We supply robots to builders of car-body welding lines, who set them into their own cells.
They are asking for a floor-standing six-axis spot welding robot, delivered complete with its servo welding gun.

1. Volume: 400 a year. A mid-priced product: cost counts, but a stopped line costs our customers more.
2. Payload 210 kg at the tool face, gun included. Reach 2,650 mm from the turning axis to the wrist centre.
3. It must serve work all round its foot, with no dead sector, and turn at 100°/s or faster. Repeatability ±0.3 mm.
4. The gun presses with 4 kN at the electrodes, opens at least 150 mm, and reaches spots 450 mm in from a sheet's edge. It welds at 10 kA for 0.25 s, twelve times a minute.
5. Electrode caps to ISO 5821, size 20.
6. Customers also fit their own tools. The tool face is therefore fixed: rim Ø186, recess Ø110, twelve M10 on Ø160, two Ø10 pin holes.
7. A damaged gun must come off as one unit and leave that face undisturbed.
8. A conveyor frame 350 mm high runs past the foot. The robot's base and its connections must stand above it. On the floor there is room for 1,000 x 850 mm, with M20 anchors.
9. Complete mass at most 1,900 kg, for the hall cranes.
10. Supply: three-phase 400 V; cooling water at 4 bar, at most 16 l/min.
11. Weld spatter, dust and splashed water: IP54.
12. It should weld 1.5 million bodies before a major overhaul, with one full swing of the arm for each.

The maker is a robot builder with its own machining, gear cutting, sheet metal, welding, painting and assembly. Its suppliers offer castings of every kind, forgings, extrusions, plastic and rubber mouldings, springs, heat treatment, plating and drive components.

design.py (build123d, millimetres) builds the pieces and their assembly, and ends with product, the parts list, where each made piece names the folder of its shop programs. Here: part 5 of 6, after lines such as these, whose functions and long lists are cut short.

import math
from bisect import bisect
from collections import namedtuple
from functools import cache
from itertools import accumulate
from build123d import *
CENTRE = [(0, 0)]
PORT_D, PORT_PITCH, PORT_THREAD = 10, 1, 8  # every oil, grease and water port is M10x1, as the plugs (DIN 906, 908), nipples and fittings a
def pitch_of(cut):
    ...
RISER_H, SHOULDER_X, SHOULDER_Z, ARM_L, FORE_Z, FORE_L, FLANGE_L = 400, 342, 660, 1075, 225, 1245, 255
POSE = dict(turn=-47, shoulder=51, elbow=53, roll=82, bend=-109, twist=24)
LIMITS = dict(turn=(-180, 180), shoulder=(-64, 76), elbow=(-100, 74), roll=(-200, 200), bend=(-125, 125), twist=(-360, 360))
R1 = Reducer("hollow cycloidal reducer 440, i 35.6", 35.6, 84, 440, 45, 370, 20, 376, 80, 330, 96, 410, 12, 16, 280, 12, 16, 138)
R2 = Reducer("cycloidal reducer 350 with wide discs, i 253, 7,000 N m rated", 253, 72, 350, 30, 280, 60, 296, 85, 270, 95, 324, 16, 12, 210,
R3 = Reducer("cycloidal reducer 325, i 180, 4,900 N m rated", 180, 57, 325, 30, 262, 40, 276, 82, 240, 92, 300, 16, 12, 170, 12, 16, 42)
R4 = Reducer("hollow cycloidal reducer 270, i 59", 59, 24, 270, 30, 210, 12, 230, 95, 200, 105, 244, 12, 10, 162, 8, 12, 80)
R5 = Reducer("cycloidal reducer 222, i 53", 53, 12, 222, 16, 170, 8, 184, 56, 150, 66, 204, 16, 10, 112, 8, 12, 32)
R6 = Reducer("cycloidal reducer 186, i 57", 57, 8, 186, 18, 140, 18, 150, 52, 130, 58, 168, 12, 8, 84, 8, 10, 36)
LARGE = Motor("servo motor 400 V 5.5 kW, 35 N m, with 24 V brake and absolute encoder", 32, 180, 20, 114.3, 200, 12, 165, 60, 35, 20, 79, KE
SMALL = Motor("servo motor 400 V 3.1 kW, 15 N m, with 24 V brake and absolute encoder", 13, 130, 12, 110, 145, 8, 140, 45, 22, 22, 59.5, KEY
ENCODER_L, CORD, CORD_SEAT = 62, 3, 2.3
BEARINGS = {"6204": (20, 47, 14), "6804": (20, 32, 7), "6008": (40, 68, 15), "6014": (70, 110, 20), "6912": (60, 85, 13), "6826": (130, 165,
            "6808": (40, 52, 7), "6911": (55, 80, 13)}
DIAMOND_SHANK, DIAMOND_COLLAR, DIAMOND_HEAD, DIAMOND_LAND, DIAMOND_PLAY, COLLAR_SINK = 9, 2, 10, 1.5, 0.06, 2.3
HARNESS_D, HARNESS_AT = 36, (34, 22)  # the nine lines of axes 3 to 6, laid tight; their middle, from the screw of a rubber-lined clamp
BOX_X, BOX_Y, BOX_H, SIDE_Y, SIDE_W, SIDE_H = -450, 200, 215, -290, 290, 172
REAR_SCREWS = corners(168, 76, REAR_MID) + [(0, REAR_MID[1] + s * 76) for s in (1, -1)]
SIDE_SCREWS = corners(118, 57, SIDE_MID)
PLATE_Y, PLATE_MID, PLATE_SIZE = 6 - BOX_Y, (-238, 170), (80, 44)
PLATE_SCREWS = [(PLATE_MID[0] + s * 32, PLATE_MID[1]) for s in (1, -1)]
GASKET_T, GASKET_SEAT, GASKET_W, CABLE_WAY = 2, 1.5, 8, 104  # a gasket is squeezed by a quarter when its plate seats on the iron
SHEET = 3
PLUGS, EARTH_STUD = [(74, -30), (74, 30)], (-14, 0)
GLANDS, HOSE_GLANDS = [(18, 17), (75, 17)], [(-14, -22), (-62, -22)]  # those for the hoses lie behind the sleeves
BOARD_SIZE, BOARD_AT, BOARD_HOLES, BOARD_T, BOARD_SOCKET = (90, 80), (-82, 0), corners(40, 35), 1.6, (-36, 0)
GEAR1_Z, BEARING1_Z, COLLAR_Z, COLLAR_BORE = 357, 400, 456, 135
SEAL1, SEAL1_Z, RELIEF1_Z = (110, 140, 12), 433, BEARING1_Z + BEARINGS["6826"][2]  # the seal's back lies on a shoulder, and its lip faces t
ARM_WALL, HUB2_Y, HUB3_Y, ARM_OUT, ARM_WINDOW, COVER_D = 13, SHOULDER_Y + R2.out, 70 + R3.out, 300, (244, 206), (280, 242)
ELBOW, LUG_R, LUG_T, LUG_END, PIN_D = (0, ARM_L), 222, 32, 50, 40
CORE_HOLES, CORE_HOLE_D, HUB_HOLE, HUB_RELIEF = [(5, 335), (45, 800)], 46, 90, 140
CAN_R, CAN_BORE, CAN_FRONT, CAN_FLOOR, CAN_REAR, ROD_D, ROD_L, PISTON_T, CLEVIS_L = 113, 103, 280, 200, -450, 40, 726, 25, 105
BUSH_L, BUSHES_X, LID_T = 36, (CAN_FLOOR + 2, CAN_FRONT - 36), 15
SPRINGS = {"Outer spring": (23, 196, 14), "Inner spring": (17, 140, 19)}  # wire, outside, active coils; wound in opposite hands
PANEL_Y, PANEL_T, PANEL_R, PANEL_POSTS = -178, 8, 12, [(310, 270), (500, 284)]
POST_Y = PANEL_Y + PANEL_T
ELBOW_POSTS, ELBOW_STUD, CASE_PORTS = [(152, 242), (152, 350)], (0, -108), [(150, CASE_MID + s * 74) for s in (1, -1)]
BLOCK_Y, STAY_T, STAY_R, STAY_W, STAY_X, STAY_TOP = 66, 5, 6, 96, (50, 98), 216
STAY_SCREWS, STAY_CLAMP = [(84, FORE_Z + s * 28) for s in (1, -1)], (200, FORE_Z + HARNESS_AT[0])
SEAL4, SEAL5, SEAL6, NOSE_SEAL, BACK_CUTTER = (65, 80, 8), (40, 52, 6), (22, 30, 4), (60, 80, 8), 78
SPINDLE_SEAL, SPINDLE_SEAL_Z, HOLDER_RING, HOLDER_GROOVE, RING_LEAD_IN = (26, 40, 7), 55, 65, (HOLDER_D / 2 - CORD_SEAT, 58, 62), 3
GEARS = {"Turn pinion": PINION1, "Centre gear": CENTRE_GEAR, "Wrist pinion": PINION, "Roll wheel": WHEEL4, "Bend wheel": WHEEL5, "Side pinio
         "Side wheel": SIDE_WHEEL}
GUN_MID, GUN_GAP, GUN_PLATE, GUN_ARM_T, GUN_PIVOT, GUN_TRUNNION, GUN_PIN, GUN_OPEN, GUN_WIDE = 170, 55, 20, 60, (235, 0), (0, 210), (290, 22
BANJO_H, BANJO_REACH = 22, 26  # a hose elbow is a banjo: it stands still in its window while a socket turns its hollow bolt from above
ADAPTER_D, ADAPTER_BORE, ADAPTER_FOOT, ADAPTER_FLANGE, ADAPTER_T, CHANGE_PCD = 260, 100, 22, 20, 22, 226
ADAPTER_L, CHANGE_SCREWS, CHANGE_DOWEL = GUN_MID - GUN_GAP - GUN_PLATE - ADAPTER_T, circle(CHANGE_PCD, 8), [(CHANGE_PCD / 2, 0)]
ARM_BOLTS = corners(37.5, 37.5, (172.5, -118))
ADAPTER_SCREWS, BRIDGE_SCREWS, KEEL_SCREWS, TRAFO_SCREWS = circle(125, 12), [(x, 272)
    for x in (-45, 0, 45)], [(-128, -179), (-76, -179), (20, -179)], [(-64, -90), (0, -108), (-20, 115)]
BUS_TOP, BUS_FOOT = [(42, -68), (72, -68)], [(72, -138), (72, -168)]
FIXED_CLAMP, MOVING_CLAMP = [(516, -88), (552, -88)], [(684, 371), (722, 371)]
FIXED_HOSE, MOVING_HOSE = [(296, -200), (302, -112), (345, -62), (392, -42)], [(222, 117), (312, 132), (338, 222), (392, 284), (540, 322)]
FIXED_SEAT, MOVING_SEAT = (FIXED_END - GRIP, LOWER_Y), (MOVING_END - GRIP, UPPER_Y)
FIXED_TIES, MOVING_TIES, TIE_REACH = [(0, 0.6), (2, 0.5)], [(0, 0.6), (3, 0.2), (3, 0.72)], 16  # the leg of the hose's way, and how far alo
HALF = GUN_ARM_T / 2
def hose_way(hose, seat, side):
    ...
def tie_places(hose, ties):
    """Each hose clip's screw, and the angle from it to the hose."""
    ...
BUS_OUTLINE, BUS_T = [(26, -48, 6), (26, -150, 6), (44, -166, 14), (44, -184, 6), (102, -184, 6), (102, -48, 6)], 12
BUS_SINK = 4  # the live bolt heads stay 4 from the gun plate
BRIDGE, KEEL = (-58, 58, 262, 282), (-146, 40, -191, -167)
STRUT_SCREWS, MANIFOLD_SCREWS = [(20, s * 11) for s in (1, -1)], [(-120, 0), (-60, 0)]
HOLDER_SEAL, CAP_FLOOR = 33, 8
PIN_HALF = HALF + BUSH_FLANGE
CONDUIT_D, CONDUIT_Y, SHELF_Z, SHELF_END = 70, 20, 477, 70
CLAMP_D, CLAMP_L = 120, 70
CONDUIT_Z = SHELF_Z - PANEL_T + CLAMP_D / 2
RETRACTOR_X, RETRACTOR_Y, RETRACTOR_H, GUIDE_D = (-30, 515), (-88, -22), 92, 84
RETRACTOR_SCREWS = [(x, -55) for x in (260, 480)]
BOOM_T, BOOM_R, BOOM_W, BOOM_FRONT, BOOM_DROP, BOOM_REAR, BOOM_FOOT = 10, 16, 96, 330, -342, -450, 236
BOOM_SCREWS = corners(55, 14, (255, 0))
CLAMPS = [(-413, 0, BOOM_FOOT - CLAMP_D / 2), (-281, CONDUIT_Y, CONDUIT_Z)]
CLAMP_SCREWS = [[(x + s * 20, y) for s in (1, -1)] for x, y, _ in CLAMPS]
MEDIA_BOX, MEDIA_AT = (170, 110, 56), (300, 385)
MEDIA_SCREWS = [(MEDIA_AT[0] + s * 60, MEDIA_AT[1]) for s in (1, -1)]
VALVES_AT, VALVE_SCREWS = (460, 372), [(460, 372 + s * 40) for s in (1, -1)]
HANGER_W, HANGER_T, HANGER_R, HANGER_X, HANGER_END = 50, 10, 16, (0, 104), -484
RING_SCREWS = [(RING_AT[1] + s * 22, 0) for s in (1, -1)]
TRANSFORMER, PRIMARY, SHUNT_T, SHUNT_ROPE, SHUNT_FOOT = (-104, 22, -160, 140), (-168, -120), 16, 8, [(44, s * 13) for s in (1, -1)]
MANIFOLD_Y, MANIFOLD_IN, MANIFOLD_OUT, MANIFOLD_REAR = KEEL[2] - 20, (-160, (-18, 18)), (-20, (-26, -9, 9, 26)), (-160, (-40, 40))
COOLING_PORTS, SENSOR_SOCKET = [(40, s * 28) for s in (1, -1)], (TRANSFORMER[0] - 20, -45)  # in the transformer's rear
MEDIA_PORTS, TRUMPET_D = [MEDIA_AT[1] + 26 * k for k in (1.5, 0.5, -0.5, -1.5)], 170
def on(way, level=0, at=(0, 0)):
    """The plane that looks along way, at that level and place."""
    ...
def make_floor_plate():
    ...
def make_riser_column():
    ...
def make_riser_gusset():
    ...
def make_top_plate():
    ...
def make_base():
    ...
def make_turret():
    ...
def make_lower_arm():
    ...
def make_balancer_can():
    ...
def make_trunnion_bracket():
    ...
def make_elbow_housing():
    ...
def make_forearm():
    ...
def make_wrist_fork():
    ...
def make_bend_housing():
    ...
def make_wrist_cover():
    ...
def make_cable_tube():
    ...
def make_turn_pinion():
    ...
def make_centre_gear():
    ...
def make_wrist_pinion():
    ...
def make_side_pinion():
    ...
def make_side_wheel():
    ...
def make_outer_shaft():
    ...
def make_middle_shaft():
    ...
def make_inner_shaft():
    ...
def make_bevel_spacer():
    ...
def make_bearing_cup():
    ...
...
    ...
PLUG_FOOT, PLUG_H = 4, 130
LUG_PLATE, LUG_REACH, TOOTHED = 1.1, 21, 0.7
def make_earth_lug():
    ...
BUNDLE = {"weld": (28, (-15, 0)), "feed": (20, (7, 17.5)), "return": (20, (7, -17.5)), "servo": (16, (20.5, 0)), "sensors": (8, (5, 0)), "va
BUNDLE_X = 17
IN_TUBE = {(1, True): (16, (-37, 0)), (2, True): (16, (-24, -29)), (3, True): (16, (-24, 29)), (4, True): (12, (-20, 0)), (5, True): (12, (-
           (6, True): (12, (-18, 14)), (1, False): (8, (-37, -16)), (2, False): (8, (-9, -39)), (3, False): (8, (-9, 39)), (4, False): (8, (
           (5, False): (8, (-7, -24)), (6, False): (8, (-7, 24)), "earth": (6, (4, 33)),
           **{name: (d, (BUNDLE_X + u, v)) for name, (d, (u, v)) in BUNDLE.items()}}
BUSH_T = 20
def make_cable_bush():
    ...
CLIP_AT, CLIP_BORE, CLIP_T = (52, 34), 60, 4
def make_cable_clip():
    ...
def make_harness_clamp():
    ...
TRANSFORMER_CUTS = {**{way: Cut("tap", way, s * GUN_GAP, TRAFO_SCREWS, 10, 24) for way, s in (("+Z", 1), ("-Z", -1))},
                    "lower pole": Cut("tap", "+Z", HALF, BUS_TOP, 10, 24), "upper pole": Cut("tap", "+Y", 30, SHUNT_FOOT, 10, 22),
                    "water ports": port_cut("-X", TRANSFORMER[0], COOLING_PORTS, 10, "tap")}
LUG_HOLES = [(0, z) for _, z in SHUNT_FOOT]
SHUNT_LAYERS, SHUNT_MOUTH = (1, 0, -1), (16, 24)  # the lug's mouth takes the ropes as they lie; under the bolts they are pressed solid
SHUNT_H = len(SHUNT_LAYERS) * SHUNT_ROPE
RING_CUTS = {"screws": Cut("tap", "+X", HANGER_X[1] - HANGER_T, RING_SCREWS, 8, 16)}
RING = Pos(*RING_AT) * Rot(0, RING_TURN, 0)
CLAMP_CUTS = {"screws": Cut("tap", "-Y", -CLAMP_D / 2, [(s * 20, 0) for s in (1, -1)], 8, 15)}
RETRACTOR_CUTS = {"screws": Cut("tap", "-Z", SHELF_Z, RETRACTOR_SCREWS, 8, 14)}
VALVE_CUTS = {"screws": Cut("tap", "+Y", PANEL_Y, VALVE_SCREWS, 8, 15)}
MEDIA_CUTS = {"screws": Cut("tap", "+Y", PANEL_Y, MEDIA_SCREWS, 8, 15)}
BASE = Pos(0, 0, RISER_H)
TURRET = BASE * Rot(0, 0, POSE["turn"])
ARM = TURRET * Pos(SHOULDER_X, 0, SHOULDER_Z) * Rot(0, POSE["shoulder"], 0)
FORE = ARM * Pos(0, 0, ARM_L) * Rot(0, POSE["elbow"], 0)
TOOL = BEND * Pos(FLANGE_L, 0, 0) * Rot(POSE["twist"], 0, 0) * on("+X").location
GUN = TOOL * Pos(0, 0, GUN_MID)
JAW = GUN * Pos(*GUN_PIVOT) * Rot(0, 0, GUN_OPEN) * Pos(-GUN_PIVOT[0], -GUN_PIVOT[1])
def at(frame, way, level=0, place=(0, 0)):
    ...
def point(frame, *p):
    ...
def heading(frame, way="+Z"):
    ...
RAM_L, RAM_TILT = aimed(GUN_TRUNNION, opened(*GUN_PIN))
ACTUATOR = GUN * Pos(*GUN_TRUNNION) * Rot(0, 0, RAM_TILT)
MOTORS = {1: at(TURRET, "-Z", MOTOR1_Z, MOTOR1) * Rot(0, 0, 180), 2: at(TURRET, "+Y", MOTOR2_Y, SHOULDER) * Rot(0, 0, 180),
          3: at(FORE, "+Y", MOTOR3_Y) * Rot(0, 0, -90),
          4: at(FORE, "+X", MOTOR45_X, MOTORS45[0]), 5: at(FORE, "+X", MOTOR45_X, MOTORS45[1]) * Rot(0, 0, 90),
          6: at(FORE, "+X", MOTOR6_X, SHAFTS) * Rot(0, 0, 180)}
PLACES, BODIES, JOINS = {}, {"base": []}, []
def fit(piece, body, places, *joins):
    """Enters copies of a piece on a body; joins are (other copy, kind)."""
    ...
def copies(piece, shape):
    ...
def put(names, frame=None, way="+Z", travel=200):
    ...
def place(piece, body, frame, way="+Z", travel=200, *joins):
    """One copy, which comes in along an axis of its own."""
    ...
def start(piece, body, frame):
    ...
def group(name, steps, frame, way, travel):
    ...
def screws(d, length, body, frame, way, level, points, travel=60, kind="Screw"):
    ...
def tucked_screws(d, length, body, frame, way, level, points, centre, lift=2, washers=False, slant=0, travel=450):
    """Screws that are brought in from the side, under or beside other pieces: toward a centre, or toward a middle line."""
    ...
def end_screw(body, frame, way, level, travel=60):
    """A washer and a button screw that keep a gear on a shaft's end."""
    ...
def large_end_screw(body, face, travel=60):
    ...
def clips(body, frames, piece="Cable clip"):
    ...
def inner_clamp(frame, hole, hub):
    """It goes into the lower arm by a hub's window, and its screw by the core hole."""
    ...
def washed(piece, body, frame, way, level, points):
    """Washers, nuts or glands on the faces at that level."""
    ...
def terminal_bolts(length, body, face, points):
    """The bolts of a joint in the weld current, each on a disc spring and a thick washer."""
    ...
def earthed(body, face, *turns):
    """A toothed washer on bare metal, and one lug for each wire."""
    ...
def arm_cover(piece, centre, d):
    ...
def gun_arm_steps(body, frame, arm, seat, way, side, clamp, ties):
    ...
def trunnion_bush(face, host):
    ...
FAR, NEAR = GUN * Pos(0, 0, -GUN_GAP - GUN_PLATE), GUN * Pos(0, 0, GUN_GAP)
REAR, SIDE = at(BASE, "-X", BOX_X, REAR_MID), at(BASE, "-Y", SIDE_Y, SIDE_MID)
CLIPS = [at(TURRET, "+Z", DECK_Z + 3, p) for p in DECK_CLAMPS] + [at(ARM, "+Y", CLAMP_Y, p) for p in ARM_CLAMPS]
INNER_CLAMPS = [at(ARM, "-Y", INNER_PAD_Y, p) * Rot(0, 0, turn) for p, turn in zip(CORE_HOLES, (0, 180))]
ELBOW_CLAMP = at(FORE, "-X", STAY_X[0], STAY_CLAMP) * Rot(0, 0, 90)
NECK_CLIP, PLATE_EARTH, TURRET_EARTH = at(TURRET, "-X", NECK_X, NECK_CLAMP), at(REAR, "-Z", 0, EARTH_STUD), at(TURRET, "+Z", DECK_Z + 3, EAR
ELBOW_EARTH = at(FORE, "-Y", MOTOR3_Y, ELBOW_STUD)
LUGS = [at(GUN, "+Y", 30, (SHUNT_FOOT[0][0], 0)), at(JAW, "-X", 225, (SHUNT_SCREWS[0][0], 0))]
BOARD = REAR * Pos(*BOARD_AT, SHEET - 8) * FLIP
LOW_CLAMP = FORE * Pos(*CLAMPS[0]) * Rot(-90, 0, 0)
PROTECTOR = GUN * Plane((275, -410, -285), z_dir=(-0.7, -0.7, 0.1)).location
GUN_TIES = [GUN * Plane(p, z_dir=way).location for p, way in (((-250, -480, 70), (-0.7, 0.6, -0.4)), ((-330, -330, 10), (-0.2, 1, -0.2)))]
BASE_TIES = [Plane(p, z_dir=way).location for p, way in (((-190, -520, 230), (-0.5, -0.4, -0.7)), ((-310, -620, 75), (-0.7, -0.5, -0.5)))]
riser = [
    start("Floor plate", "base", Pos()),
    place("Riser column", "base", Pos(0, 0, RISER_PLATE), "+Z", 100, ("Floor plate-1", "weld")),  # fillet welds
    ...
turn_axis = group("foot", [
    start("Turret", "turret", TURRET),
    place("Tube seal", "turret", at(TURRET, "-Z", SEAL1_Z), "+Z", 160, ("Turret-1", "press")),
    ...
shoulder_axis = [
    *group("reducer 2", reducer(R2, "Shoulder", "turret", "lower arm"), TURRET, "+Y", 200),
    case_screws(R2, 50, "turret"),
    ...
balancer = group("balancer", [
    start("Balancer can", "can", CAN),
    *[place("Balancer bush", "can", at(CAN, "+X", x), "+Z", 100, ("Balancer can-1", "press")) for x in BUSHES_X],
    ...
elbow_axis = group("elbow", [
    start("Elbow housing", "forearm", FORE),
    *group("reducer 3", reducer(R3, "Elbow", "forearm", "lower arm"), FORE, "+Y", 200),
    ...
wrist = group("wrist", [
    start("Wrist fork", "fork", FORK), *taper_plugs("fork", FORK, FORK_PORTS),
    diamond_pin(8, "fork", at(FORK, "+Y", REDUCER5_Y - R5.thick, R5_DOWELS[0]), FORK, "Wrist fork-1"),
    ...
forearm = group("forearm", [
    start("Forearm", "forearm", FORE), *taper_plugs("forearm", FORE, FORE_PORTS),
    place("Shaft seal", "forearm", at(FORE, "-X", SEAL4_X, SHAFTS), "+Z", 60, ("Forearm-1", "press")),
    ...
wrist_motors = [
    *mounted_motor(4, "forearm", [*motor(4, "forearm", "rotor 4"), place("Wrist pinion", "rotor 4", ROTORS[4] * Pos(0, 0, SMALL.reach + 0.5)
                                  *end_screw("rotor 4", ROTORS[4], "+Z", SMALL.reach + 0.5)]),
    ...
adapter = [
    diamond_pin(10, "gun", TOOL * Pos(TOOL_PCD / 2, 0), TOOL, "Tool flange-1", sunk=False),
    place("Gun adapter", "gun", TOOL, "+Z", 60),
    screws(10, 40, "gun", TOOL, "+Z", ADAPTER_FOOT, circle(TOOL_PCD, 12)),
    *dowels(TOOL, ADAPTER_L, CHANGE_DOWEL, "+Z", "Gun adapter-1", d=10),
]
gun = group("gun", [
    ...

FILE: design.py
    place("Bus bar", "gun", GUN * Pos(0, 0, HALF)),
    *terminal_bolts(35, "gun", at(GUN, "+Z", HALF + BUS_T - BUS_SINK), BUS_TOP + BUS_FOOT),
    place("Shunt lug", "gun", LUGS[0], "+Z", 30),
    *terminal_bolts(40, "gun", LUGS[0] * Pos(0, 0, SHUNT_T), LUG_HOLES),

    put(fit("Actuator case", "actuator", ACTUATOR) + fit("Actuator motor", "actuator", ACTUATOR) + fit("Actuator rod", "ram", ACTUATOR * Pos(RAM_L, 0, 0)),
        GUN, "+Z", 200),
    {"group": "moving arm", "steps": [
        start("Moving arm", "jaw", JAW),
        place("Pivot bush", "jaw", at(JAW, "+Z", -HALF, GUN_PIVOT), "+Z", 80, ("Moving arm-1", "press")),
        *[place("Pin bush", "jaw", at(JAW, way, s * HALF, GUN_PIN), "+Z", 40, ("Moving arm-1", "press")) for way, s in (("+Z", 1), ("-Z", -1))],
        *gun_arm_steps("jaw", JAW, "Moving arm-1", MOVING_SEAT, "-Y", "Upper", MOVING_CLAMP, tie_places(MOVING_HOSE, MOVING_TIES)),
        place("Shunt lug", "jaw", LUGS[1], "+Z", 30),
        *terminal_bolts(40, "jaw", LUGS[1] * Pos(0, 0, SHUNT_T), LUG_HOLES),
    ]},
    {"put": ["@moving arm"], "path": [[82 * v for v in heading(GUN, (80, 18, 0))], [250 * v for v in heading(GUN)]]},
    place("Pivot sleeve", "gun", GUN * Pos(*GUN_PIVOT)),
    place("Arm spacer", "gun", GUN * Pos(0, 0, HALF)),
    place("Pivot spacer", "gun", at(GUN, "+Z", HALF + 0.2, GUN_PIVOT)),
    place("Rod pin", "jaw", at(JAW, "+Z", 0, GUN_PIN), "+Z", 100),
    *end_screw("jaw", JAW * Pos(*GUN_PIN), "-Z", -PIN_HALF - 0.2, 20),
    place("Gun plate", "gun", NEAR),
    *trunnion_bush(at(GUN, "+Z", GUN_GAP, GUN_TRUNNION), "Gun plate-2"),
    screws(8, 35, "gun", NEAR, "+Z", GUN_PLATE, BRIDGE_SCREWS + KEEL_SCREWS),
    screws(10, 40, "gun", NEAR, "+Z", GUN_PLATE, TRAFO_SCREWS),
    place("Pivot pin", "gun", GUN * Pos(*GUN_PIVOT)),
    *large_end_screw("gun", at(FAR, "-Z", 0, GUN_PIVOT), 20),
    put(fit("Bolt cap", "gun", [at(NEAR, "+Z", GUN_PLATE, p) for p in ARM_BOLTS]), GUN, "+Z", 40),
    screws(16, 180, "gun", NEAR, "+Z", GUN_PLATE + CAP_FLOOR, ARM_BOLTS),
    washed("Washer M16", "gun", FAR, "-Z", 0, ARM_BOLTS), washed("Nut M16", "gun", FAR, "-Z", -3, ARM_BOLTS),
    place("Water manifold", "gun", GUN, "-Y", 40),
    screws(8, 50, "gun", GUN, "-Y", KEEL[2] - 34, MANIFOLD_SCREWS),
    place("Ring hanger", "gun", GUN, "-Y", 40),
    screws(8, 25, "gun", GUN, "-Y", KEEL[2] - HANGER_T, STRUT_SCREWS, 20),
    place("End ring", "gun", GUN, "-X", 60),
    screws(8, 25, "gun", GUN, "+X", HANGER_X[1], RING_SCREWS),
], TOOL, "+Z", 60) + tucked_screws(10, 40, "gun", TOOL, "-Z", ADAPTER_L - ADAPTER_FLANGE, CHANGE_SCREWS, (0, CHANGE_PCD / 2), 60, True)
fittings = [
    *group("dress panel", [
        start("Dress panel", "forearm", FORE),
        put(fit("Retractor", "forearm", FORE) + fit("Retractor guide", "forearm", FORE), FORE),
        screws(8, 20, "forearm", FORE, "-Z", SHELF_Z - PANEL_T, RETRACTOR_SCREWS),
        place("Media box", "forearm", FORE, "-Y", 40), place("Valve island", "forearm", FORE, "-Y", 40),
        screws(8, 20, "forearm", FORE, "+Y", POST_Y, MEDIA_SCREWS + VALVE_SCREWS),
        place("Conduit boom", "forearm", FORE, "-Z", 300), washed("Washer M8", "forearm", FORE, "-Z", SHELF_Z - PANEL_T - BOOM_T, BOOM_SCREWS),
        screws(8, 20, "forearm", FORE, "-Z", SHELF_Z - PANEL_T - BOOM_T - 1.6, BOOM_SCREWS),
        *group("low clamp", [start("Conduit clamp", "forearm", LOW_CLAMP), place("Conduit trumpet", "forearm", LOW_CLAMP, "+X", 40, ("Conduit clamp-1", "press"))],
               LOW_CLAMP, "+Y", 60),
        screws(8, 20, "forearm", FORE, "+Z", BOOM_FOOT + BOOM_T, CLAMP_SCREWS[0]),
        place("Conduit clamp", "forearm", FORE * Pos(*CLAMPS[1]) * Rot(90, 0, 0), "+Y", 60),
        screws(8, 20, "forearm", FORE, "-Z", SHELF_Z - PANEL_T - BOOM_T, CLAMP_SCREWS[1]),
    ], FORE, "+Z", 500),
    screws(10, 25, "forearm", FORE, "-Y", PANEL_Y, ELBOW_POSTS + PANEL_POSTS),
    *clips("lower arm", CLIPS[2:]),
    # each harness clamp is closed round the lines once they are drawn in
    *[step for clamp in zip(INNER_CLAMPS, CORE_HOLES, ((0, 0), ELBOW)) for step in inner_clamp(*clamp)],
    *group("harness bracket", [
        start("Harness bracket", "forearm", FORE), place("Harness clamp", "forearm", ELBOW_CLAMP, "+Z", 40),
        screws(8, 20, "forearm", ELBOW_CLAMP, "+Z", CLIP_T, CENTRE), washed("Nut M8", "forearm", ELBOW_CLAMP, "-Z", -STAY_T, CENTRE),
    ], FORE, "+Y", 60),
    screws(8, 20, "forearm", FORE, "+Y", BLOCK_Y + STAY_T, STAY_SCREWS, 160),
    *arm_cover("Shoulder cover", (0, 0), COVER_D[0]), *arm_cover("Elbow cover", ELBOW, COVER_D[1]),
    place("Connector gasket", "base", REAR * Pos(0, 0, -GASKET_SEAT), "+Z", 40), place("Gland gasket", "base", SIDE * Pos(0, 0, -GASKET_SEAT), "+Z", 40),
    *group("connector plate", [
        start("Connector plate", "base", REAR),
        put(fit("Standoff", "base", [at(REAR, "-Z", SHEET, p) for p in BOARD_POSTS], ("Connector plate-1", "press")), REAR, "+Z", 20),  # self-clinching
        put(fit("Base plug", "base", [at(REAR, "+Z", SHEET, p) for p in PLUGS]), REAR, "+Z", 40),
        screws(4, 12, "base", REAR, "+Z", SHEET + PLUG_FOOT, PLUG_SCREWS, 130), washed("Nut M4", "base", REAR, "-Z", 0, PLUG_SCREWS),
        screws(6, 12, "base", REAR, "+Z", SHEET, [EARTH_STUD], kind="Button screw"), *earthed("base", PLATE_EARTH, 90, -90),
        washed("Nut M6", "base", PLATE_EARTH, "+Z", TOOTHED + 2 * LUG_PLATE, CENTRE),
        place("Battery board", "base", BOARD, "+Z", 40),
        screws(3, 6, "base", BOARD, "+Z", BOARD_T, BOARD_HOLES),
    ], REAR, "+Z", 80),
    screws(6, 12, "base", BASE, "-X", BOX_X - SHEET, REAR_SCREWS, kind="Button screw"),
    *group("gland plate", [
        start("Gland plate", "base", SIDE),
        washed("Cable gland", "base", SIDE, "+Z", SHEET, GLANDS), washed("Gland nut", "base", SIDE, "-Z", 0, GLANDS),
        washed("Hose gland", "base", SIDE, "+Z", SHEET, HOSE_GLANDS), washed("Hose gland nut", "base", SIDE, "-Z", 0, HOSE_GLANDS),
    ], SIDE, "+Z", 60),
    screws(6, 12, "base", BASE, "-Y", SIDE_Y - SHEET, SIDE_SCREWS, kind="Button screw"),
    place("Rating plate", "base", at(BASE, "-Y", PLATE_Y, PLATE_MID), "+Z", 140),
    screws(6, 12, "base", BASE, "-Y", PLATE_Y - 1.5, PLATE_SCREWS, 120, "Button screw"),
]
# Screws are of class 12.9 (button heads 10.9) and set with threadlocker; in or on aluminium they are torqued as class 8.8 (M8 18, M10 30, M12 43 kN).
# The forearm's joint, the wrist covers, the bend reducer's flange and the screws that pass into a gear room get liquid gasket. The spur gears of the elbow
# case and under the wrist covers run in oil, which the bend reducer shares; the other reducers, the bevels and the balancer's springs run in grease, and the
# weld current's joints get contact grease; none is drawn
ORDER = riser + turn_axis + shoulder_axis + balancer + elbow_axis + forearm + wrist_motors + fittings + adapter + gun


# ---------------------------------------------------------------- the product
YELLOW, DARK, BLACK, STEEL = "#eb9a0c paint", "#26282b paint", "black paint", "steel"
IRON, GEAR_STEEL, PLATE_STEEL, LIGHT = "ductile iron", "case-hardening steel 16MnCr5", "mild steel S235", "aluminium 6061-T6"
MADE = {
    (IRON, YELLOW): ["Base", "Turret", "Lower arm", "Elbow housing", "Bend housing", "Trunnion bracket"],
    (IRON, BLACK): ["Balancer can"],
    ("aluminium A356", YELLOW): ["Forearm", "Wrist fork", "Wrist cover"],  # the foundry heat-treats them to T6, which the route cards leave out
    (PLATE_STEEL, DARK): ["Floor plate", "Riser column", "Riser gusset", "Top plate", "Dress panel"],
    (PLATE_STEEL, YELLOW): ["Shoulder cover", "Elbow cover"],
    (PLATE_STEEL, BLACK): ["Connector plate", "Gland plate", "Balancer lid", "Ring hanger", "Harness bracket"],
    (PLATE_STEEL, "zinc steel"): ["Conduit boom"],
    ("stainless steel 304", "stainless steel"): ["Rating plate", "Holder shim"],
    ("rubber NBR", "black rubber"): ["Connector gasket", "Gland gasket"],
    (GEAR_STEEL, STEEL): list(GEARS),
    ("steel C45", "blackened steel"): ["Cable tube", "Shaft coupling", "Bearing plate", "Bearing holder", "Spring piston", "Rod clevis", "Bolt cap",
                                       "Bearing cup", "Bevel spacer"],
    ("alloy steel 42CrMo4", "blackened steel"): ["Stop sleeve", "Stop lever", "Stop dog"],
    ("alloy steel 42CrMo4", STEEL): ["Outer shaft", "Middle shaft", "Inner shaft", "Bevel spindle", "Tool flange", "Balancer rod", "Trunnion pin", "Clevis pin",
                                     "Pivot pin", "Pivot sleeve", "Rod pin"],
    ("spring steel", "blackened steel"): list(SPRINGS),
    (LIGHT, "aluminium"): ["Gun adapter", "Adapter plate", "Gun bridge", "Gun keel"],
    ("aluminium 7075-T6", "aluminium"): ["Gun plate", "Fixed arm", "Moving arm"],
    ("copper", "silver"): ["Bus bar"],
    ("brass C360", "brass"): ["Water head"],
    ("copper", "copper"): ["Upper holder", "Lower holder", "Electrode shank"],  # chromium-zirconium copper
    ("phenolic laminate", "#c9b98a plastic"): ["Arm spacer", "Pivot spacer", "Pin bush"],
    ("acetal (POM)", "black plastic"): ["Bolt insulator", "Cable guide", "Spring guide"],
    ("phosphor bronze", "tin"): ["Trunnion bush"],
    ("FR4", "green plastic"): ["Battery board"],
}


def tapped(*tables):
    return [{"male": False, "d": c.d, "pitch": pitch_of(c), "from": list(on(c.way, c.level, p).origin),
             "to": list(on(c.way, c.level, p).offset(-c.depth).origin)} for cuts in tables for c in cuts.values() if c.kind == "tap" for p in c.at]


def thread(male, d, pitch, start, end):
    return [{"male": male, "d": d, "pitch": pitch, "from": [0, 0, start], "to": [0, 0, end]}]


def bought(name, finish=STEEL, grams=None, threads=None, **more):
    return {"bought": name, "finish": finish, **({"grams": round(grams)} if grams else {}), **({"threads": threads} if threads else {}), **more}


PIECES = {name: {"folder": name.lower().replace(" ", "_"), "material": material, "finish": finish} for (material, finish), names in MADE.items()
          for name in names}
for name in PLACES:
    kind, _, size = name.rpartition(" ")
    standard = {"Screw": f"ISO4762 {size}", "Button screw": f"ISO7380 {size}", "Dowel": f"ISO2338 {size}", "Nut": f"ISO4032 {size}",
                "Washer": f"ISO7089 {size}", "Hexagon bolt": f"ISO4017 {size}"}.get(kind)
    if standard:
        PIECES[name] = bought(standard, STEEL if kind == "Dowel" else "blackened steel")
    elif kind == "O-ring":
        PIECES[name] = bought(f"ORING {size}x{CORD}", "black rubber", material="rubber FKM")
    elif size == "GEM40":
        PIECES[name] = bought("maintenance-free spherical plain bearing GEM 40 2RS, 40x62x38")
    elif kind in ("Inner ring", "Outer ring"):
        PIECES[name] = bought(f"BEARING {size}" if size in ("6204", "6804") else "sealed ball bearing {}-2RS, {}x{}x{}".format(size, *BEARINGS[size]))
    elif kind == "Key":
        PIECES[name] = bought(f"parallel key DIN 6885 {size}")
for r, name, extra in ((R1, "Turn", SUN_CUTS), (R2, "Shoulder", {}), (R3, "Elbow", {}), (R4, "Roll", {}), (R5, "Bend", INPUT5_CUTS), (R6, "Twist", {})):
    PIECES |= {f"{name} reducer case": bought(r.name, YELLOW, 330 * r.kg, tapped(case_cuts(r))),
               f"{name} reducer output": bought(r.name, STEEL, (650 if r is R2 else 640) * r.kg, tapped(carrier_cuts(r))),
               f"{name} reducer input": bought(r.name, STEEL, (20 if r is R2 else 30) * r.kg, tapped(extra))}
for m, size in ((LARGE, "Large"), (SMALL, "Small")):
    PIECES |= {f"{size} stator": bought(m.name, "#2e2d33 paint", 520 * m.kg), f"{size} brake": bought(m.name, BLACK, 170 * m.kg),
               f"{size} encoder": bought(m.name, "black plastic", 30 * m.kg),
               f"{size} rotor": bought(m.name, STEEL, 280 * m.kg, tapped(rotor_cuts(m)))}
TIP_FORCE, PORT_STUD = 4000, thread(True, PORT_D, PORT_PITCH, 0, -PORT_THREAD)
ACTUATOR_NAME = "servo actuator 400 V 2 kW, roller screw 5 mm lead, 13 kN rated, 16 kN peak, with brake and encoder"
PIECES |= {
    "Small bevel": bought("ground mitre gear m3 z20"), "Cross bevel": bought("ground mitre gear m3 z36, bore 20"),
    "Shaft bevel": bought("ground mitre gear m3 z36, bore 40, with set screw thread", threads=tapped({"set screw": BEVEL_SET_SCREW})),
    "Small end washer": bought("washer DIN 440 M8"), "Large end washer": bought("washer DIN 440 M12"), "Set screw": bought("ISO4026 M6x10"),
    "Standoff": bought("STANDOFF M3x8"),
    "Circlip 60": bought("circlip DIN 471 60", "blackened steel", material="spring steel", flexible=True),
    "Circlip 38": bought("circlip DIN 471 38", "blackened steel", material="spring steel", flexible=True),
    "Circlip 68": bought("circlip DIN 472 68", "blackened steel", material="spring steel", flexible=True),
    "Snap ring": bought("snap ring for bores SB 32", "blackened steel", material="spring steel", flexible=True),
    **{f"{name} seal": bought("lip seal {}x{}x{}".format(*size), "black rubber", material="rubber FKM")
       for name, size in (("Tube", SEAL1), ("Shaft", SEAL4), ("Middle", SEAL5), ("Inner", SEAL6), ("Nose", NOSE_SEAL), ("Spindle", SPINDLE_SEAL))},
    "Balancer bush": bought(f"oil-filled plain bush 40x48x{BUSH_L}", "bronze", material="sintered bronze"),
    "Pivot bush": bought("insulating composite plain bush 38x46x60", "#c9b98a plastic", material="phenolic laminate"),
    "Screw plug": bought("screw plug DIN 908 M10x1 with sealing ring", "zinc steel", threads=PORT_STUD),
    "Taper plug": bought("taper screw plug DIN 906 M10x1", "zinc steel", threads=PORT_STUD),
    "Breather": bought("breather plug M20x1.5 with sintered filter", "zinc steel", threads=thread(True, 20, 1.5, 0, -PORT_THREAD)),
    "Stop buffer": bought("polyurethane stop pad 44x60x20 on a steel plate", "#6a2410 plastic", 130),
    "Lever buffer": bought("polyurethane stop pad 54x37x16 on a steel angle", "#6a2410 plastic", 120),
    "Grommet": bought(f"split grommet {HARNESS_D}x56", "black rubber", material="rubber NBR"), "Cable clip": bought("cable clip 60", "zinc steel"),
    "Harness clamp": bought(f"rubber-lined cable clamp DIN 3016 {HARNESS_D}, for strain relief", "zinc steel"),
    "Cable gland": bought("cable gland M40x1.5", "light grey plastic", threads=thread(True, 40, 1.5, 0, -12)),
    "Gland nut": bought("gland lock nut M40x1.5", "light grey plastic", threads=thread(False, 40, 1.5, 0, 6)),
    "Hose gland": bought("cable gland M32x1.5", "light grey plastic", threads=thread(True, 32, 1.5, 0, -12)),
    "Hose gland nut": bought("gland lock nut M32x1.5", "light grey plastic", threads=thread(False, 32, 1.5, 0, 6)),
    "Base plug": bought("heavy-duty modular connector size 24B, 500 V 40 A, keyed, IP65", "#8d9094 paint", 800),
    "Earth lug": bought("earth ring cable lug DIN 46234 6-6", "nickel", material="copper"),
    "Toothed washer": bought("toothed lock washer DIN 6798 A M6", "zinc steel"),
    "Cable bush": bought(f"split multi-cable entry seal for a {COLLAR_BORE} bore, with strain relief", "black rubber", material="rubber NBR"),
    "Diamond pin": bought("hardened and ground diamond locating pin 12, shank 14x18"),
    **{f"Diamond pin {d}": bought(f"hardened and ground diamond locating pin {d - DIAMOND_PLAY:g} with collar, shank {d} p6 x {DIAMOND_SHANK}") for d in (8, 10)},
    "Transformer": bought("water-cooled welding transformer with rectifier, 100 kVA 1000 Hz, 17 kA, 6 l/min, with thermal switch and current coil",
                          "#202022 paint", 24000, tapped(TRANSFORMER_CUTS)),
    "Shunt lug": bought("silver-plated end lug of a braided copper shunt, 600 mm2", "silver", material="copper"),
    "Thick washer": bought("thick washer DIN 7349 10.5", "zinc steel"),
    "Disc spring": bought("conical spring washer DIN 6796 10", "blackened steel", material="spring steel"),
    "Actuator case": bought(ACTUATOR_NAME, "aluminium", 8500), "Actuator motor": bought(ACTUATOR_NAME, "#45454e paint", 5200),
    "Actuator rod": bought(ACTUATOR_NAME, "chrome", 2300),
    "Electrode cap": bought("electrode cap ISO 5821 F 20", "copper", material="copper"),
    "Hose elbow": bought("push-in banjo body for 12 mm hose, with two sealing rings", "nickel", material="brass CW617N"),
    "Banjo bolt": bought("banjo bolt M10x1", "nickel", threads=PORT_STUD, material="brass CW617N"),
    "Tube fitting": bought("straight push-in fitting M10x1 for 6 mm tube, with collet and seal", "nickel", threads=PORT_STUD, material="brass CW617N"),
    **{f"{side} water tube": bought("polyurethane water tube 6x4", "white plastic", material="TPU") for side in ("Lower", "Upper")},
    "Hose clip": bought("hose clip 12", "light grey plastic", material="PA6"),
    "Water manifold": bought("cooling water manifold, 2 x 3 ways, with flow restrictors", "brass", 1600),
    "End ring": bought("conduit end clamp 70", "aluminium", 1100, tapped(RING_CUTS)),
    "Conduit clamp": bought("conduit clamp 70 with steel threads", "black plastic", 450, tapped(CLAMP_CUTS)),
    "Conduit trumpet": bought("entry trumpet for conduit clamp 70", "black plastic", 200),
    "Retractor": bought("spring retractor for conduit 70", "#0f2a1e paint", 5500, tapped(RETRACTOR_CUTS)),
    "Retractor guide": bought("spring retractor for conduit 70", "#7d7f80 plastic", 1500),
    "Valve island": bought("fieldbus valve island 24 V, 4 stations, with drivers and inputs", "aluminium", 700, tapped(VALVE_CUTS)),
    "Media box": bought("water valve and flow switch unit 24 V", BLACK, 2400, tapped(MEDIA_CUTS)),
}


def hinge(name, on_body, moves, frame, **more):
    return {"name": name, "type": "hinge", "on": on_body, "moves": moves, "at": point(frame, 0, 0, 0), "axis": heading(frame), **more}


def axis(name, on_body, moves, frame):
    return hinge(name, on_body, moves, frame, range=[limit - POSE[name] for limit in LIMITS[name]])


def spinning(name, on_body, frame, z=0):
    return hinge(name, on_body, name, frame * Pos(0, 0, z))


def couple(follows, drive, ratio, follower, driver, **more):
    return {"follows": follows, "drive": drive, "ratio": ratio, "between": [follower, driver], **more}


def through_reducer(follows, drive, r, name, sense=1):
    return couple(follows, drive, sense * r.ratio, f"{name} reducer input-1", f"{name} reducer output-1", unit=True)


def drive(joint, k, rated, peak, speed, **more):
    size, n = ("Large", k) if k < 4 else ("Small", k - 3)
    return {"joint": joint, "by": [f"{size} stator-{n}", f"{size} rotor-{n}"], "rated": rated, "peak": peak, "speed": speed, "brake": True, **more}


# ---------------------------------------------------------------- cables and hoses
def stop(body, frame, p, way=None):
    """A point on a cable's way; without a direction the cable takes that of its neighbours."""
    return body, Vector(point(frame, *p)), way and Vector(heading(frame, way))


def stops(body, frame, *places):
    return [stop(body, frame, p) for p in places]


def directed(route):
    return [(body, p, way or ((p - route[k - 1][1]).normalized() + (route[k + 1][1] - p).normalized()).normalized()) for k, (body, p, way) in enumerate(route)]


def beside(route, offset, across=None):
    """One strand of a bundle, at its place (u, v) in the bundle's section; u starts along across, or else along the turret's x."""
    out, across = [], Vector(across or heading(TURRET, "+X"))
    for body, p, way in directed(route):
        across = (across - way * across.dot(way)).normalized()
        out.append((body, p + across * offset[0] + way.cross(across) * offset[1], way))
    return out


def cable(d, finish, *route):
    return {"d": d, "finish": finish, "through": [[body, [round(v, 2) for v in p], [round(v, 4) for v in way]] for body, p, way in directed(route)]}


def band(body, frame, d, width, finish):
    """A cable tie or a protector ring: a thicker length of the line that it grips."""
    return cable(d, finish, *[stop(body, frame, (0, 0, s * width / 2), "+Z") for s in (-1, 1)])


def motor_lead(k, power):
    m, body = LARGE if k < 4 else SMALL, "turret" if k < 3 else "forearm"
    front = -m.plate - m.stator - m.brake
    return stop(body, MOTORS[k], (m.square / 2 + 15, 0, front + m.brake / 2 - 51) if power else (0, 0.3 * m.square + 26, front - 53), "+Z")


EARTH = "#9bc820 plastic"  # green and yellow
RUBBER, SLEEVE, RED, GREEN, ORANGE = "black rubber", "#c4c6cc plastic", "#b0141e plastic", "#1d5a38 plastic", "#c8601c plastic"


# Nothing grips a line between the base's plates and the bush in the turret's collar. It stands straight with axis 1 at 0 and twists over 0.7 m or more;
# a slack bow in the base gives the 35 mm that half a turn draws in
BOW_Z, BOW_TOP = 62, 185


def up_the_tube(line):
    x, y = IN_TUBE[line][1]
    return [stop("base", BASE, (x, y, BOW_TOP), "+Z"), *[stop("turret", TURRET, (x, y, z), "+Z") for z in (COLLAR_Z - BUSH_T, COLLAR_Z + 2)]]


def from_the_rear(line):
    x, y = IN_TUBE[line][1]
    return [stop("base", BASE, (-190, 130 - x, BOW_Z + y), (1, 0.4, 0)), stop("base", BASE, (x - 4, 110, BOW_Z + y), (0.1, -1, 0)), *up_the_tube(line)]


def from_the_side(line, gland):
    x, y = IN_TUBE[line][1]
    return [*[stop("base", SIDE, (*gland, z), "-Z") for z in (SHEET + 36, -30)], stop("base", BASE, (x, -105, BOW_Z - y), "+Y"), *up_the_tube(line)]


def in_the_groove(body, frame, way, z):
    """Along the straight middle of each leg."""
    return [stop(body, frame, (a[0] + (b[0] - a[0]) * part, a[1] + (b[1] - a[1]) * part, z), (b[0] - a[0], b[1] - a[1], 0))
            for a, b in zip(way, way[1:]) for part in (0.2, 0.75)]


def clamped(body, clamp, way):
    return [stop(body, clamp, (HARNESS_AT[0], s * (14 if way == "+Y" else -14), HARNESS_AT[1]), way) for s in (-1, 1)]


def elbow_mouth(k):
    return stop("jaw" if k > 3 else "gun", PLACES["Hose elbow"][k], (-BANJO_REACH, 0, BANJO_H / 2), "+X")


THROUGH_THE_CLIP = [stop("turret", NECK_CLIP, (CLIP_AT[0], 0, CLIP_AT[1]), "-Y")]
# The harness of axes 3 to 6 is clamped on the turret, at both ends of the lower arm and on the elbow housing. Between the clamps it passes the shoulder and
# the elbow on their axes, so that it twists and is never pulled
ALONG_THE_ARM = [
    stop("turret", TURRET, (-30, 85, 515), "+Y"), *clamped("turret", CLIPS[0], "+Y"),
    *stops("turret", TURRET, (50, 340, 480), (190, 430, 570)),
    stop("lower arm", ARM, (0, ARM_OUT + 25, 0), "-Y"), stop("lower arm", ARM, (0, ARM_OUT - 15, 0), "-Y"), stop("lower arm", ARM, (0, 215, 72), "+Z"),
    *clamped("lower arm", INNER_CLAMPS[0], "+Y"), *clamped("lower arm", INNER_CLAMPS[1], "-Y"), stop("lower arm", ARM, (0, 228, ARM_L - 65), "+Z"),
    stop("lower arm", ARM, (0, ARM_OUT - 12, ARM_L), "+Y"), stop("lower arm", ARM, (0, ARM_OUT + 20, ARM_L), "+Y"),
    stop("forearm", FORE, (14, 440, FORE_Z / 2), "+Z"), stop("forearm", FORE, (28, 330, FORE_Z), "-Y"), *clamped("forearm", ELBOW_CLAMP, "+Y"),
    stop("forearm", FORE, (-60, 108, FORE_Z), "-X"), stop("forearm", FORE, (-130, 108, FORE_Z), "-X"),
]
# Each motor's two leads: their place in the bundle, and the way from the bundle to the plug
LEADS = {
    (1, True): ((10, 10), [(10, -15, 720), (-80, -40, 840), (-102, -110, 885)]), (1, False): ((-10, 12), [(25, 0, 720), (0, -20, 860), (0, -62, 888)]),
    (2, True): ((-10, -8), [(22, -30, 690), (62, -62, 800), (122, -180, 815), (148, -380, 730), (190, -460, 668)]),
    (2, False): ((10, -10), [(26, -12, 690), (55, -40, 800), (120, -150, 850), (230, -380, 800), (292, -475, 752)]),
    (3, True): ((10, 0), [(-300, 65, 125), (-220, -130, 90), (-170, -230, 100), (-125, -360, 110), (-50, -370, 115)]),
    (3, False): ((7.5, -11.5), [(-195, 65, 175), (-220, 0, 140), (-150, -110, 130), (-15, -260, 135), (25, -365, 85)]),
    (4, True): ((2, 11.5), [(-195, 120, 295)]), (4, False): ((-2, 0.5), [(-180, 100, 315)]),
    (5, True): ((-9, 7.5), [(-205, 25, 325), (-195, -15, 375)]), (5, False): ((-5.5, -12.5), [(-210, 25, 280), (-195, -30, 310)]),
    (6, True): ((-11, -4.5), [(-210, 95, 240), (-265, -30, 225)]), (6, False): ((0.5, -7.5), [(-175, 100, 220), (-275, 45, 190)]),
}
# Supply, all from the controller's and the weld timer's cabinets, which hold the fuses, and whose stop button opens the contactors and drops the brakes:
#   plug 1, drive power 3 x 400 V, 40 A a pin, and brake supply 24 V, 6 A: amplifiers 1 to 3 (38 A peak) by 4 x 4 + 2 x 1 mm2 leads, amplifiers 4 to 6 (22 A peak) by 4 x 2.5 + 2 x 1 mm2 leads
#   plug 2, encoder supply 5 V, 1.5 A, and serial lines: one screened lead to each of the six encoders
#   battery board, 3.6 V, under 1 mA: keeps the encoders' turn counts, through the rear of plug 2
#   gland 1, welding inverter 500 V 1 kHz, 300 A in pulses: 3 x 35 mm2 to the transformer, whose rectifier feeds the fixed arm by the bus bar and the moving arm by the shunt
#   gland 2, amplifier 7 (3 x 400 V, 15 A peak, brake and encoder) by one hybrid lead to the gun's actuator; the weld timer's inputs by the sensor lead to the
#     transformer's thermal switch and current coil; 24 V 2 A and fieldbus to the valve island, which drives the media box's valves and reads its flow switch
#   glands 3 and 4, cooling water out and back, 14 l/min at 4 bar in hoses of 13 bore, through the media box: 6 l/min for the transformer, 4 for each electrode
#   protective earth, 6 mm2: from plug 1 to a stud on the connector plate, and on to studs on the turret and the elbow housing; each motor and the transformer also has an earth core in its lead
CABLES = []
for n, ((k, power), (in_bundle, way)) in enumerate(LEADS.items()):
    x, y = PLUGS[not power]
    plug = stop("base", REAR, (x + 17 * (n // 2) - 39, y, SHEET - 12), "-Z")
    CABLES.append(cable(IN_TUBE[k, power][0], RUBBER, plug, *from_the_rear((k, power)), *beside(THROUGH_THE_CLIP if k < 3 else ALONG_THE_ARM, in_bundle),
                        *stops(*(("turret", TURRET) if k < 3 else ("forearm", FORE)), *way), motor_lead(k, power)))
CABLES.append(cable(4, RED, stop("base", BOARD, (*BOARD_SOCKET, 4), "+Z"), *stops("base", REAR, (-50, 20, -60)),
                    stop("base", REAR, (PLUGS[1][0] - 51, PLUGS[1][1], SHEET - 12), "+Z")))
LUG_END_Z = TOOTHED + 3.5
CABLES += [
    cable(6, EARTH, stop("base", REAR, (PLUGS[0][0] - 51, PLUGS[0][1], SHEET - 12), "-Z"), *stops("base", PLATE_EARTH, (22, 48, 52), (0, 50, 22)),
          stop("base", PLATE_EARTH, (0, LUG_REACH, LUG_END_Z), "-Y")),
    cable(6, EARTH, stop("base", PLATE_EARTH, (0, -LUG_REACH, LUG_END_Z + LUG_PLATE), "-Y"), *stops("base", PLATE_EARTH, (0, -46, 40)), *from_the_rear("earth"),
          *stops("turret", TURRET, (-90, 30, 540), (-215, 45, 475)), stop("turret", TURRET_EARTH, (-LUG_REACH, 0, LUG_END_Z), "+X")),
    cable(6, EARTH, stop("turret", TURRET_EARTH, (0, LUG_REACH, LUG_END_Z + LUG_PLATE), "+Y"), *stops("turret", TURRET, (-95, 125, 470)),
          *beside(ALONG_THE_ARM, (1, -15))[1:],
          *stops("forearm", FORE, (-210, 50, 140), (-225, 10, 110), (-180, -55, -90)), stop("forearm", ELBOW_EARTH, (-LUG_REACH, 0, LUG_END_Z), "+X")),
]
for (x, y), d, out in zip(PLUGS, (30, 20), (-690, -645)):
    CABLES.append(cable(d, "#8f9296 plastic", stop("base", REAR, (x, y, SHEET + PLUG_H), "+Z"), *stops("base", Pos(), (out, x + 110, 420), (out, x + 260, 160)),
                        stop("base", Pos(), (out, x + 460, d / 2 + 1), "+Y")))
for (x, z), d, aside in zip(GLANDS + HOSE_GLANDS, (32, 32, 20, 20), ((0, 0, 0), (32, -8, 0), (-2, 28, -8), (-24, 24, -4))):
    shifted = Pos(*aside)
    CABLES.append(cable(d, SLEEVE, stop("base", SIDE, (x, z, SHEET + 36), "+Z"), *stops("base", Pos(), (x - 85, -435, 388 + z)),
                        *[stop("base", shifted * tie, (0, 0, 0), "+Z") for tie in BASE_TIES], stop("base", Pos(), (-470, -700 + aside[1] - aside[0], d / 2 + 1), (-1, -0.3, 0))))

OUTSIDE_THE_ARM = [
    stop("turret", TURRET, (BUNDLE_X, 0, COLLAR_Z + 2), "+Z"), stop("turret", TURRET, (34, 64, 524), (0.3, 1, 0)),
    stop("turret", CLIPS[1], (CLIP_AT[0], 0, CLIP_AT[1]), "+Y"),
    *stops("turret", TURRET, (72, 270, 451), (235, 440, 438)), *stops("lower arm", ARM, (190, 420, 90)),
    *[stop("lower arm", clip, (CLIP_AT[0], 0, CLIP_AT[1]), "-Y") for clip in CLIPS[2:]],
    *stops("lower arm", ARM, (85, 362, 870), (-85, 362, 1020)),  # round the rear of the elbow, clear of the harness's loop
    *stops("forearm", FORE, (-255, 315, -120), (-270, 40, 130)), stop("forearm", LOW_CLAMP, (CLAMP_L / 2, 0, 0), "-X"),
]
round_the_motors = lambda z, *way: stops("forearm", FORE, *way, (-70, -195, z))
media_port = lambda k: stop("forearm", FORE, (MEDIA_AT[0] - 130, PANEL_Y - 28, MEDIA_PORTS[k]), "+X")
# Each of the gun's lines: its place in a gland, and its way on if it leaves the bundle before the conduit
GUN_LINES = {
    "weld": (GLANDS[0], []), "servo": ((GLANDS[1][0] + 7, GLANDS[1][1]), []), "sensors": ((GLANDS[1][0] - 8, GLANDS[1][1] - 5), []),
    "valves": ((GLANDS[1][0] - 8, GLANDS[1][1] + 5), [*round_the_motors(448, (-310, 100, 160), (-260, 10, 285), (-220, -65, 350)),
                                                      *stops("forearm", FORE, (200, -192, 452), (400, -192, 460)),
                                                      stop("forearm", FORE, (VALVES_AT[0] - 15, PANEL_Y - 12, VALVES_AT[1] + 55), "-Z")]),
    "feed": (HOSE_GLANDS[0], [*round_the_motors(MEDIA_PORTS[0], (-255, 205, 95), (-250, 70, 285), (-235, -85, 360)), media_port(0)]),
    "return": (HOSE_GLANDS[1], [*round_the_motors(MEDIA_PORTS[1], (-305, 160, 5), (-265, 105, 195), (-210, -40, 345)), media_port(1)]),
}
for line, (gland, way) in GUN_LINES.items():
    d, in_bundle = BUNDLE[line]
    strand = beside(OUTSIDE_THE_ARM, in_bundle)[1:]
    CABLES.append(cable(d, RUBBER, *from_the_side(line, gland), *(strand[:-2] + way if way else strand)))
for k, line, finish, bow in ((2, "feed", ORANGE, (-240, -95, 225)), (3, "return", SLEEVE, (-250, -55, 145))):
    z = MEDIA_PORTS[k] - MEDIA_PORTS[3]
    CABLES.append(cable(BUNDLE[line][0], finish, beside(OUTSIDE_THE_ARM, BUNDLE[line][1])[-1][:2] + (Vector(heading(FORE, "+X")),),
                        *stops("forearm", FORE, bow, (20, -200, 320 + z)), media_port(k)))
CABLES.append(cable(8, ORANGE, stop("forearm", FORE, (VALVES_AT[0] - 38, PANEL_Y - 12, VALVES_AT[1] + 10), "-X"),
                    stop("forearm", FORE, (MEDIA_AT[0] + MEDIA_BOX[0] / 2, PANEL_Y - 16, MEDIA_AT[1] + 4), "-X")))
CABLES.append(cable(CONDUIT_D, RUBBER, *[stop("forearm", FORE, (CLAMPS[0][0] + x, *CLAMPS[0][1:]), "-X") for x in (35, -45)],
                    *stops("forearm", FORE, (-700, -75, 140), (-960, -40, 170), (-1010, 170, 250), (-760, 170, 300)),
                    *[stop("forearm", FORE, (x, CONDUIT_Y, CONDUIT_Z), "+X") for x in (CLAMPS[1][0] - 50, RETRACTOR_X[0] - 70, RETRACTOR_X[1] + 40)],
                    *stops("forearm", FORE, (840, 25, 530), (1200, 25, 640)),
                    stop("gun", PROTECTOR, (0, 0, 0), "+Z"), *stops("gun", GUN, (110, -452, -235)),
                    *[stop("gun", GUN * RING, (0, 0, z), "+Z") for z in (-45, 0)]))
CABLES += [  # beyond the conduit, the weld line and the servo lead run in loose grey sleeves
    cable(44, SLEEVE, stop("gun", GUN * RING, (-8, -14, 0), "+Z"), *stops("gun", GUN, (-110, -505, 115)),
          *[stop("gun", tie, (0, 0, 0), "+Z") for tie in GUN_TIES], *stops("gun", GUN, (-305, -175, 0)), stop("gun", GUN, (*PRIMARY, 0), "+X")),
    cable(30, SLEEVE, stop("gun", GUN * RING, (22, -8, 0), "+Z"),
          *stops("gun", GUN, (-110, -535, 150), (-285, -490, 80), (-375, -282, 10), (-420, -79, 0), (-350, 50, 0)),
          stop("actuator", ACTUATOR, (-310, -78, 0), "+Y")),
    cable(8, RUBBER, stop("gun", GUN * RING, (-30, 12, 0), "+Z"), *stops("gun", GUN, (-125, -470, 90), (-235, -440, 50), (-295, -310, 10), (-255, -85, 0)),
          stop("gun", GUN, (*SENSOR_SOCKET, 0), "+X")),
    *[cable(20, finish, stop("gun", GUN * RING, (z * 0.7, 24, 0), "+Z"), *stops("gun", GUN, (-95, -455 + z, 90), (-215, -400, 50 + z), (-262, -275, 20 + z)),
            stop("gun", GUN, (MANIFOLD_IN[0], MANIFOLD_Y, z), "+X"))
      for z, finish in zip(MANIFOLD_IN[1], (GREEN, RED))],
]
for k, (s, finish) in enumerate(((1, RED), (-1, GREEN))):
    outlet = lambda z: stop("gun", GUN, (MANIFOLD_OUT[0], MANIFOLD_Y, s * z), "+X")
    CABLES += [cable(12, RUBBER, stop("gun", GUN, (MANIFOLD_REAR[0], MANIFOLD_Y, s * MANIFOLD_REAR[1][1]), "-X"),
                     *stops("gun", GUN, (-205, -160, s * 42), (-150, -70, s * 36)), elbow_mouth(k)),
               cable(12, finish, outlet(26), *stops("gun", GUN, (100, -250, s * 44), (240, -250, s * 36)),
                     *in_the_groove("gun", GUN, hose_way(FIXED_HOSE, FIXED_SEAT, s), s * (HALF + 1))[:-1], elbow_mouth(2 + k)),
               cable(12, finish, outlet(9), *stops("gun", GUN, (40, -232, s * 20), (105, -234, s * 34), (225, -215, s * 46), (272, -110, s * 47)),
                     stop("gun", GUN, (228, -43, s * 45), "-X"), *stops("gun", GUN, (172, 10, s * 42), (186, 86, s * 33)),
                     *in_the_groove("jaw", JAW, hose_way(MOVING_HOSE, MOVING_SEAT, s), s * (HALF + 1))[:-1], elbow_mouth(4 + k))]
# The shunt's 600 mm2 are eighteen fine-wire ropes of 35 mm2 in three layers; with the gun wide open they bend on about four diameters
SHUNT_WAY = [stop("gun", LUGS[0], (SHUNT_MOUTH[1], 0, SHUNT_H / 2), "+X"), stop("gun", GUN, (108, 78, 0), (0.1, 1, 0)),
             stop("jaw", JAW, (135, 149, 0), (0.35, 1, 0)), stop("jaw", JAW, (173, 176, 0), "+X"), stop("jaw", LUGS[1], (SHUNT_MOUTH[1], 0, SHUNT_H / 2), "-X")]
CABLES += [cable(SHUNT_ROPE, "copper", *beside(SHUNT_WAY, ((k - 2.5) * SHUNT_ROPE, layer * SHUNT_ROPE), heading(GUN))) for layer in SHUNT_LAYERS for k in range(6)]
CABLES += [band("gun", PROTECTOR, CONDUIT_D + 24, 36, "black plastic"), *[band("gun", tie, 47, 8, "white plastic") for tie in GUN_TIES],
           *[band("base", tie, 35, 8, "black plastic") for tie in BASE_TIES]]


if __name__ == "__main__":
    assembly = Compound(children=[
        PLACES["Floor plate"][0] * make_floor_plate(),  # Floor plate-1
        PLACES["Riser column"][0] * make_riser_column(),  # Riser column-1
        *copies("Riser gusset", make_riser_gusset()),  # Riser gusset
        PLACES["Top plate"][0] * make_top_plate(),  # Top plate-1
        PLACES["Turret"][0] * make_turret(),  # Turret-1
        PLACES["Inner ring 6826"][0] * make_inner_ring("6826"),  # Inner ring 6826-1
        PLACES["Outer ring 6826"][0] * make_outer_ring("6826"),  # Outer ring 6826-1
        PLACES["Turn reducer case"][0] * make_reducer_case(R1),  # Turn reducer case-1
        PLACES["Turn reducer output"][0] * make_reducer_output(R1),  # Turn reducer output-1
        PLACES["Turn reducer input"][0] * make_turn_input(),  # Turn reducer input-1
        PLACES["Cable tube"][0] * make_cable_tube(),  # Cable tube-1
        PLACES["Centre gear"][0] * make_centre_gear(),  # Centre gear-1
        PLACES["Tube seal"][0] * make_lip_seal(*SEAL1),  # Tube seal-1
        PLACES["Stop dog"][0] * make_stop_dog(),  # Stop dog-1
        PLACES["Stop sleeve"][0] * make_stop_sleeve(),  # Stop sleeve-1
        PLACES["Base"][0] * make_base(),  # Base-1
        *copies("Lever buffer", make_lever_buffer()),  # Lever buffer
        PLACES["Cable guide"][0] * make_cable_guide(),  # Cable guide-1
        PLACES["Cable bush"][0] * make_cable_bush(),  # Cable bush-1
        PLACES["Stop lever"][0] * make_stop_lever(),  # Stop lever-1
        *copies("Large stator", make_motor_stator(LARGE)),  # Large stator
        *copies("Large brake", make_motor_brake(LARGE)),  # Large brake
        *copies("Large encoder", make_motor_encoder(LARGE)),  # Large encoder
        *copies("Large rotor", make_motor_rotor(LARGE)),  # Large rotor
        PLACES["Turn pinion"][0] * make_turn_pinion(),  # Turn pinion-1
        PLACES["Inner ring 6911"][0] * make_inner_ring("6911"),  # Inner ring 6911-1
        PLACES["Outer ring 6911"][0] * make_outer_ring("6911"),  # Outer ring 6911-1
        *copies("Large end washer", make_ring(13.5, 44, 4)),  # Large end washer
        *copies("Screw plug", make_screw_plug()),  # Screw plug
        *copies("Taper plug", make_taper_plug()),  # Taper plug
        *copies("Cable clip", make_cable_clip()),  # Cable clip
        *copies("Harness clamp", make_harness_clamp()),  # Harness clamp
        PLACES["Harness bracket"][0] * make_harness_bracket(),  # Harness bracket-1
        *copies("Toothed washer", make_ring(6.4, 11, TOOTHED)),  # Toothed washer
        *copies("Earth lug", make_earth_lug()),  # Earth lug
        PLACES["Shoulder reducer case"][0] * make_reducer_case(R2),  # Shoulder reducer case-1
        PLACES["Shoulder reducer output"][0] * make_reducer_output(R2),  # Shoulder reducer output-1
        *copies("Stop buffer", make_stop_buffer()),  # Stop buffer
        PLACES["Lower arm"][0] * make_lower_arm(),  # Lower arm-1
        *copies("Inner ring GEM40", make_eye_ball()),  # Inner ring GEM40
        *copies("Outer ring GEM40", make_eye_ring()),  # Outer ring GEM40
        *copies("Balancer bush", make_ring(ROD_D + 0.06, ROD_D + 8.04, BUSH_L)),  # Balancer bush
        PLACES["Shoulder reducer input"][0] * make_input_gear(),  # Shoulder reducer input-1
        PLACES["Balancer can"][0] * make_balancer_can(),  # Balancer can-1
        *copies("Trunnion pin", make_trunnion_pin()),  # Trunnion pin
        PLACES["Outer spring"][0] * make_outer_spring(),  # Outer spring-1
        PLACES["Inner spring"][0] * make_inner_spring(),  # Inner spring-1
        PLACES["Balancer rod"][0] * make_balancer_rod(),  # Balancer rod-1
        PLACES["Spring piston"][0] * make_spring_piston(),  # Spring piston-1
        PLACES["Spring guide"][0] * make_spring_guide(),  # Spring guide-1
        PLACES["Rod clevis"][0] * make_rod_clevis(),  # Rod clevis-1
        PLACES["Balancer lid"][0] * make_balancer_lid(),  # Balancer lid-1
        PLACES["Breather"][0] * make_screw_plug(20),  # Breather-1
        *copies("Trunnion bracket", make_trunnion_bracket()),  # Trunnion bracket
        PLACES["Clevis pin"][0] * make_clevis_pin(),  # Clevis pin-1
        PLACES["Elbow housing"][0] * make_elbow_housing(),  # Elbow housing-1
        PLACES["Elbow reducer case"][0] * make_reducer_case(R3),  # Elbow reducer case-1
        PLACES["Elbow reducer output"][0] * make_reducer_output(R3),  # Elbow reducer output-1
        PLACES["Elbow reducer input"][0] * make_input_gear(),  # Elbow reducer input-1
        *copies("Small stator", make_motor_stator(SMALL)),  # Small stator
        *copies("Small brake", make_motor_brake(SMALL)),  # Small brake
        *copies("Small encoder", make_motor_encoder(SMALL)),  # Small encoder
        *copies("Small rotor", make_motor_rotor(SMALL)),  # Small rotor
        *copies("Wrist pinion", make_wrist_pinion()),  # Wrist pinion
        *copies("Small end washer", make_ring(9, 28, 3)),  # Small end washer
        PLACES["Shaft coupling"][0] * make_shaft_coupling(),  # Shaft coupling-1
        *copies("Set screw", make_set_screw()),  # Set screw
        PLACES["Wrist fork"][0] * make_wrist_fork(),  # Wrist fork-1
        *copies("Bearing holder", make_bearing_holder()),  # Bearing holder
        *copies("Holder shim", make_holder_shim()),  # Holder shim
        *copies("Bevel spindle", make_bevel_spindle()),  # Bevel spindle
        *copies("Spindle seal", make_lip_seal(*SPINDLE_SEAL)),  # Spindle seal
        *copies("Inner ring 6204", make_inner_ring("6204")),  # Inner ring 6204
        *copies("Outer ring 6204", make_outer_ring("6204")),  # Outer ring 6204
        PLACES["Cross bevel"][0] * make_cross_bevel(),  # Cross bevel-1
        *copies("Small bevel", make_small_bevel()),  # Small bevel
        PLACES["Bend housing"][0] * make_bend_housing(),  # Bend housing-1
        PLACES["Inner ring 6014"][0] * make_inner_ring("6014"),  # Inner ring 6014-1
        PLACES["Outer ring 6014"][0] * make_outer_ring("6014"),  # Outer ring 6014-1
        PLACES["Twist reducer case"][0] * make_reducer_case(R6),  # Twist reducer case-1
        PLACES["Twist reducer output"][0] * make_reducer_output(R6),  # Twist reducer output-1
        PLACES["Twist reducer input"][0] * make_twist_input(),  # Twist reducer input-1
        PLACES["Tool flange"][0] * make_tool_flange(),  # Tool flange-1
        PLACES["Bend reducer case"][0] * make_reducer_case(R5),  # Bend reducer case-1
        PLACES["Bend reducer output"][0] * make_reducer_output(R5),  # Bend reducer output-1
        PLACES["Bend reducer input"][0] * make_bend_input(),  # Bend reducer input-1
        *copies("Side pinion", make_side_pinion()),  # Side pinion
        *copies("Side wheel", make_side_wheel()),  # Side wheel
        *copies("Wrist cover", make_wrist_cover()),  # Wrist cover
        PLACES["Middle shaft"][0] * make_middle_shaft(),  # Middle shaft-1
        PLACES["Bearing plate"][0] * make_bearing_plate(),  # Bearing plate-1
        PLACES["Inner ring 6008"][0] * make_inner_ring("6008"),  # Inner ring 6008-1
        PLACES["Outer ring 6008"][0] * make_outer_ring("6008"),  # Outer ring 6008-1
        PLACES["Circlip 68"][0] * make_bore_ring(68),  # Circlip 68-1
        PLACES["Shaft bevel"][0] * make_shaft_bevel(),  # Shaft bevel-1
        PLACES["Inner shaft"][0] * make_inner_shaft(),  # Inner shaft-1
        PLACES["Inner ring 6804"][0] * make_inner_ring("6804"),  # Inner ring 6804-1
        PLACES["Outer ring 6804"][0] * make_outer_ring("6804"),  # Outer ring 6804-1
        PLACES["Snap ring"][0] * make_bore_ring(32),  # Snap ring-1
        PLACES["Bevel spacer"][0] * make_bevel_spacer(),  # Bevel spacer-1
        PLACES["Roll reducer case"][0] * make_reducer_case(R4),  # Roll reducer case-1
        PLACES["Roll reducer output"][0] * make_reducer_output(R4),  # Roll reducer output-1
        PLACES["Roll reducer input"][0] * make_roll_input(),  # Roll reducer input-1
        PLACES["Forearm"][0] * make_forearm(),  # Forearm-1
        PLACES["Shaft seal"][0] * make_lip_seal(*SEAL4),  # Shaft seal-1
        PLACES["Middle seal"][0] * make_lip_seal(*SEAL5),  # Middle seal-1
        PLACES["Inner seal"][0] * make_lip_seal(*SEAL6),  # Inner seal-1
        PLACES["Nose seal"][0] * make_lip_seal(*NOSE_SEAL),  # Nose seal-1
        PLACES["Bearing cup"][0] * make_bearing_cup(),  # Bearing cup-1
        PLACES["Inner ring 6912"][0] * make_inner_ring("6912"),  # Inner ring 6912-1
        PLACES["Outer ring 6912"][0] * make_outer_ring("6912"),  # Outer ring 6912-1
        PLACES["Outer shaft"][0] * make_outer_shaft(),  # Outer shaft-1
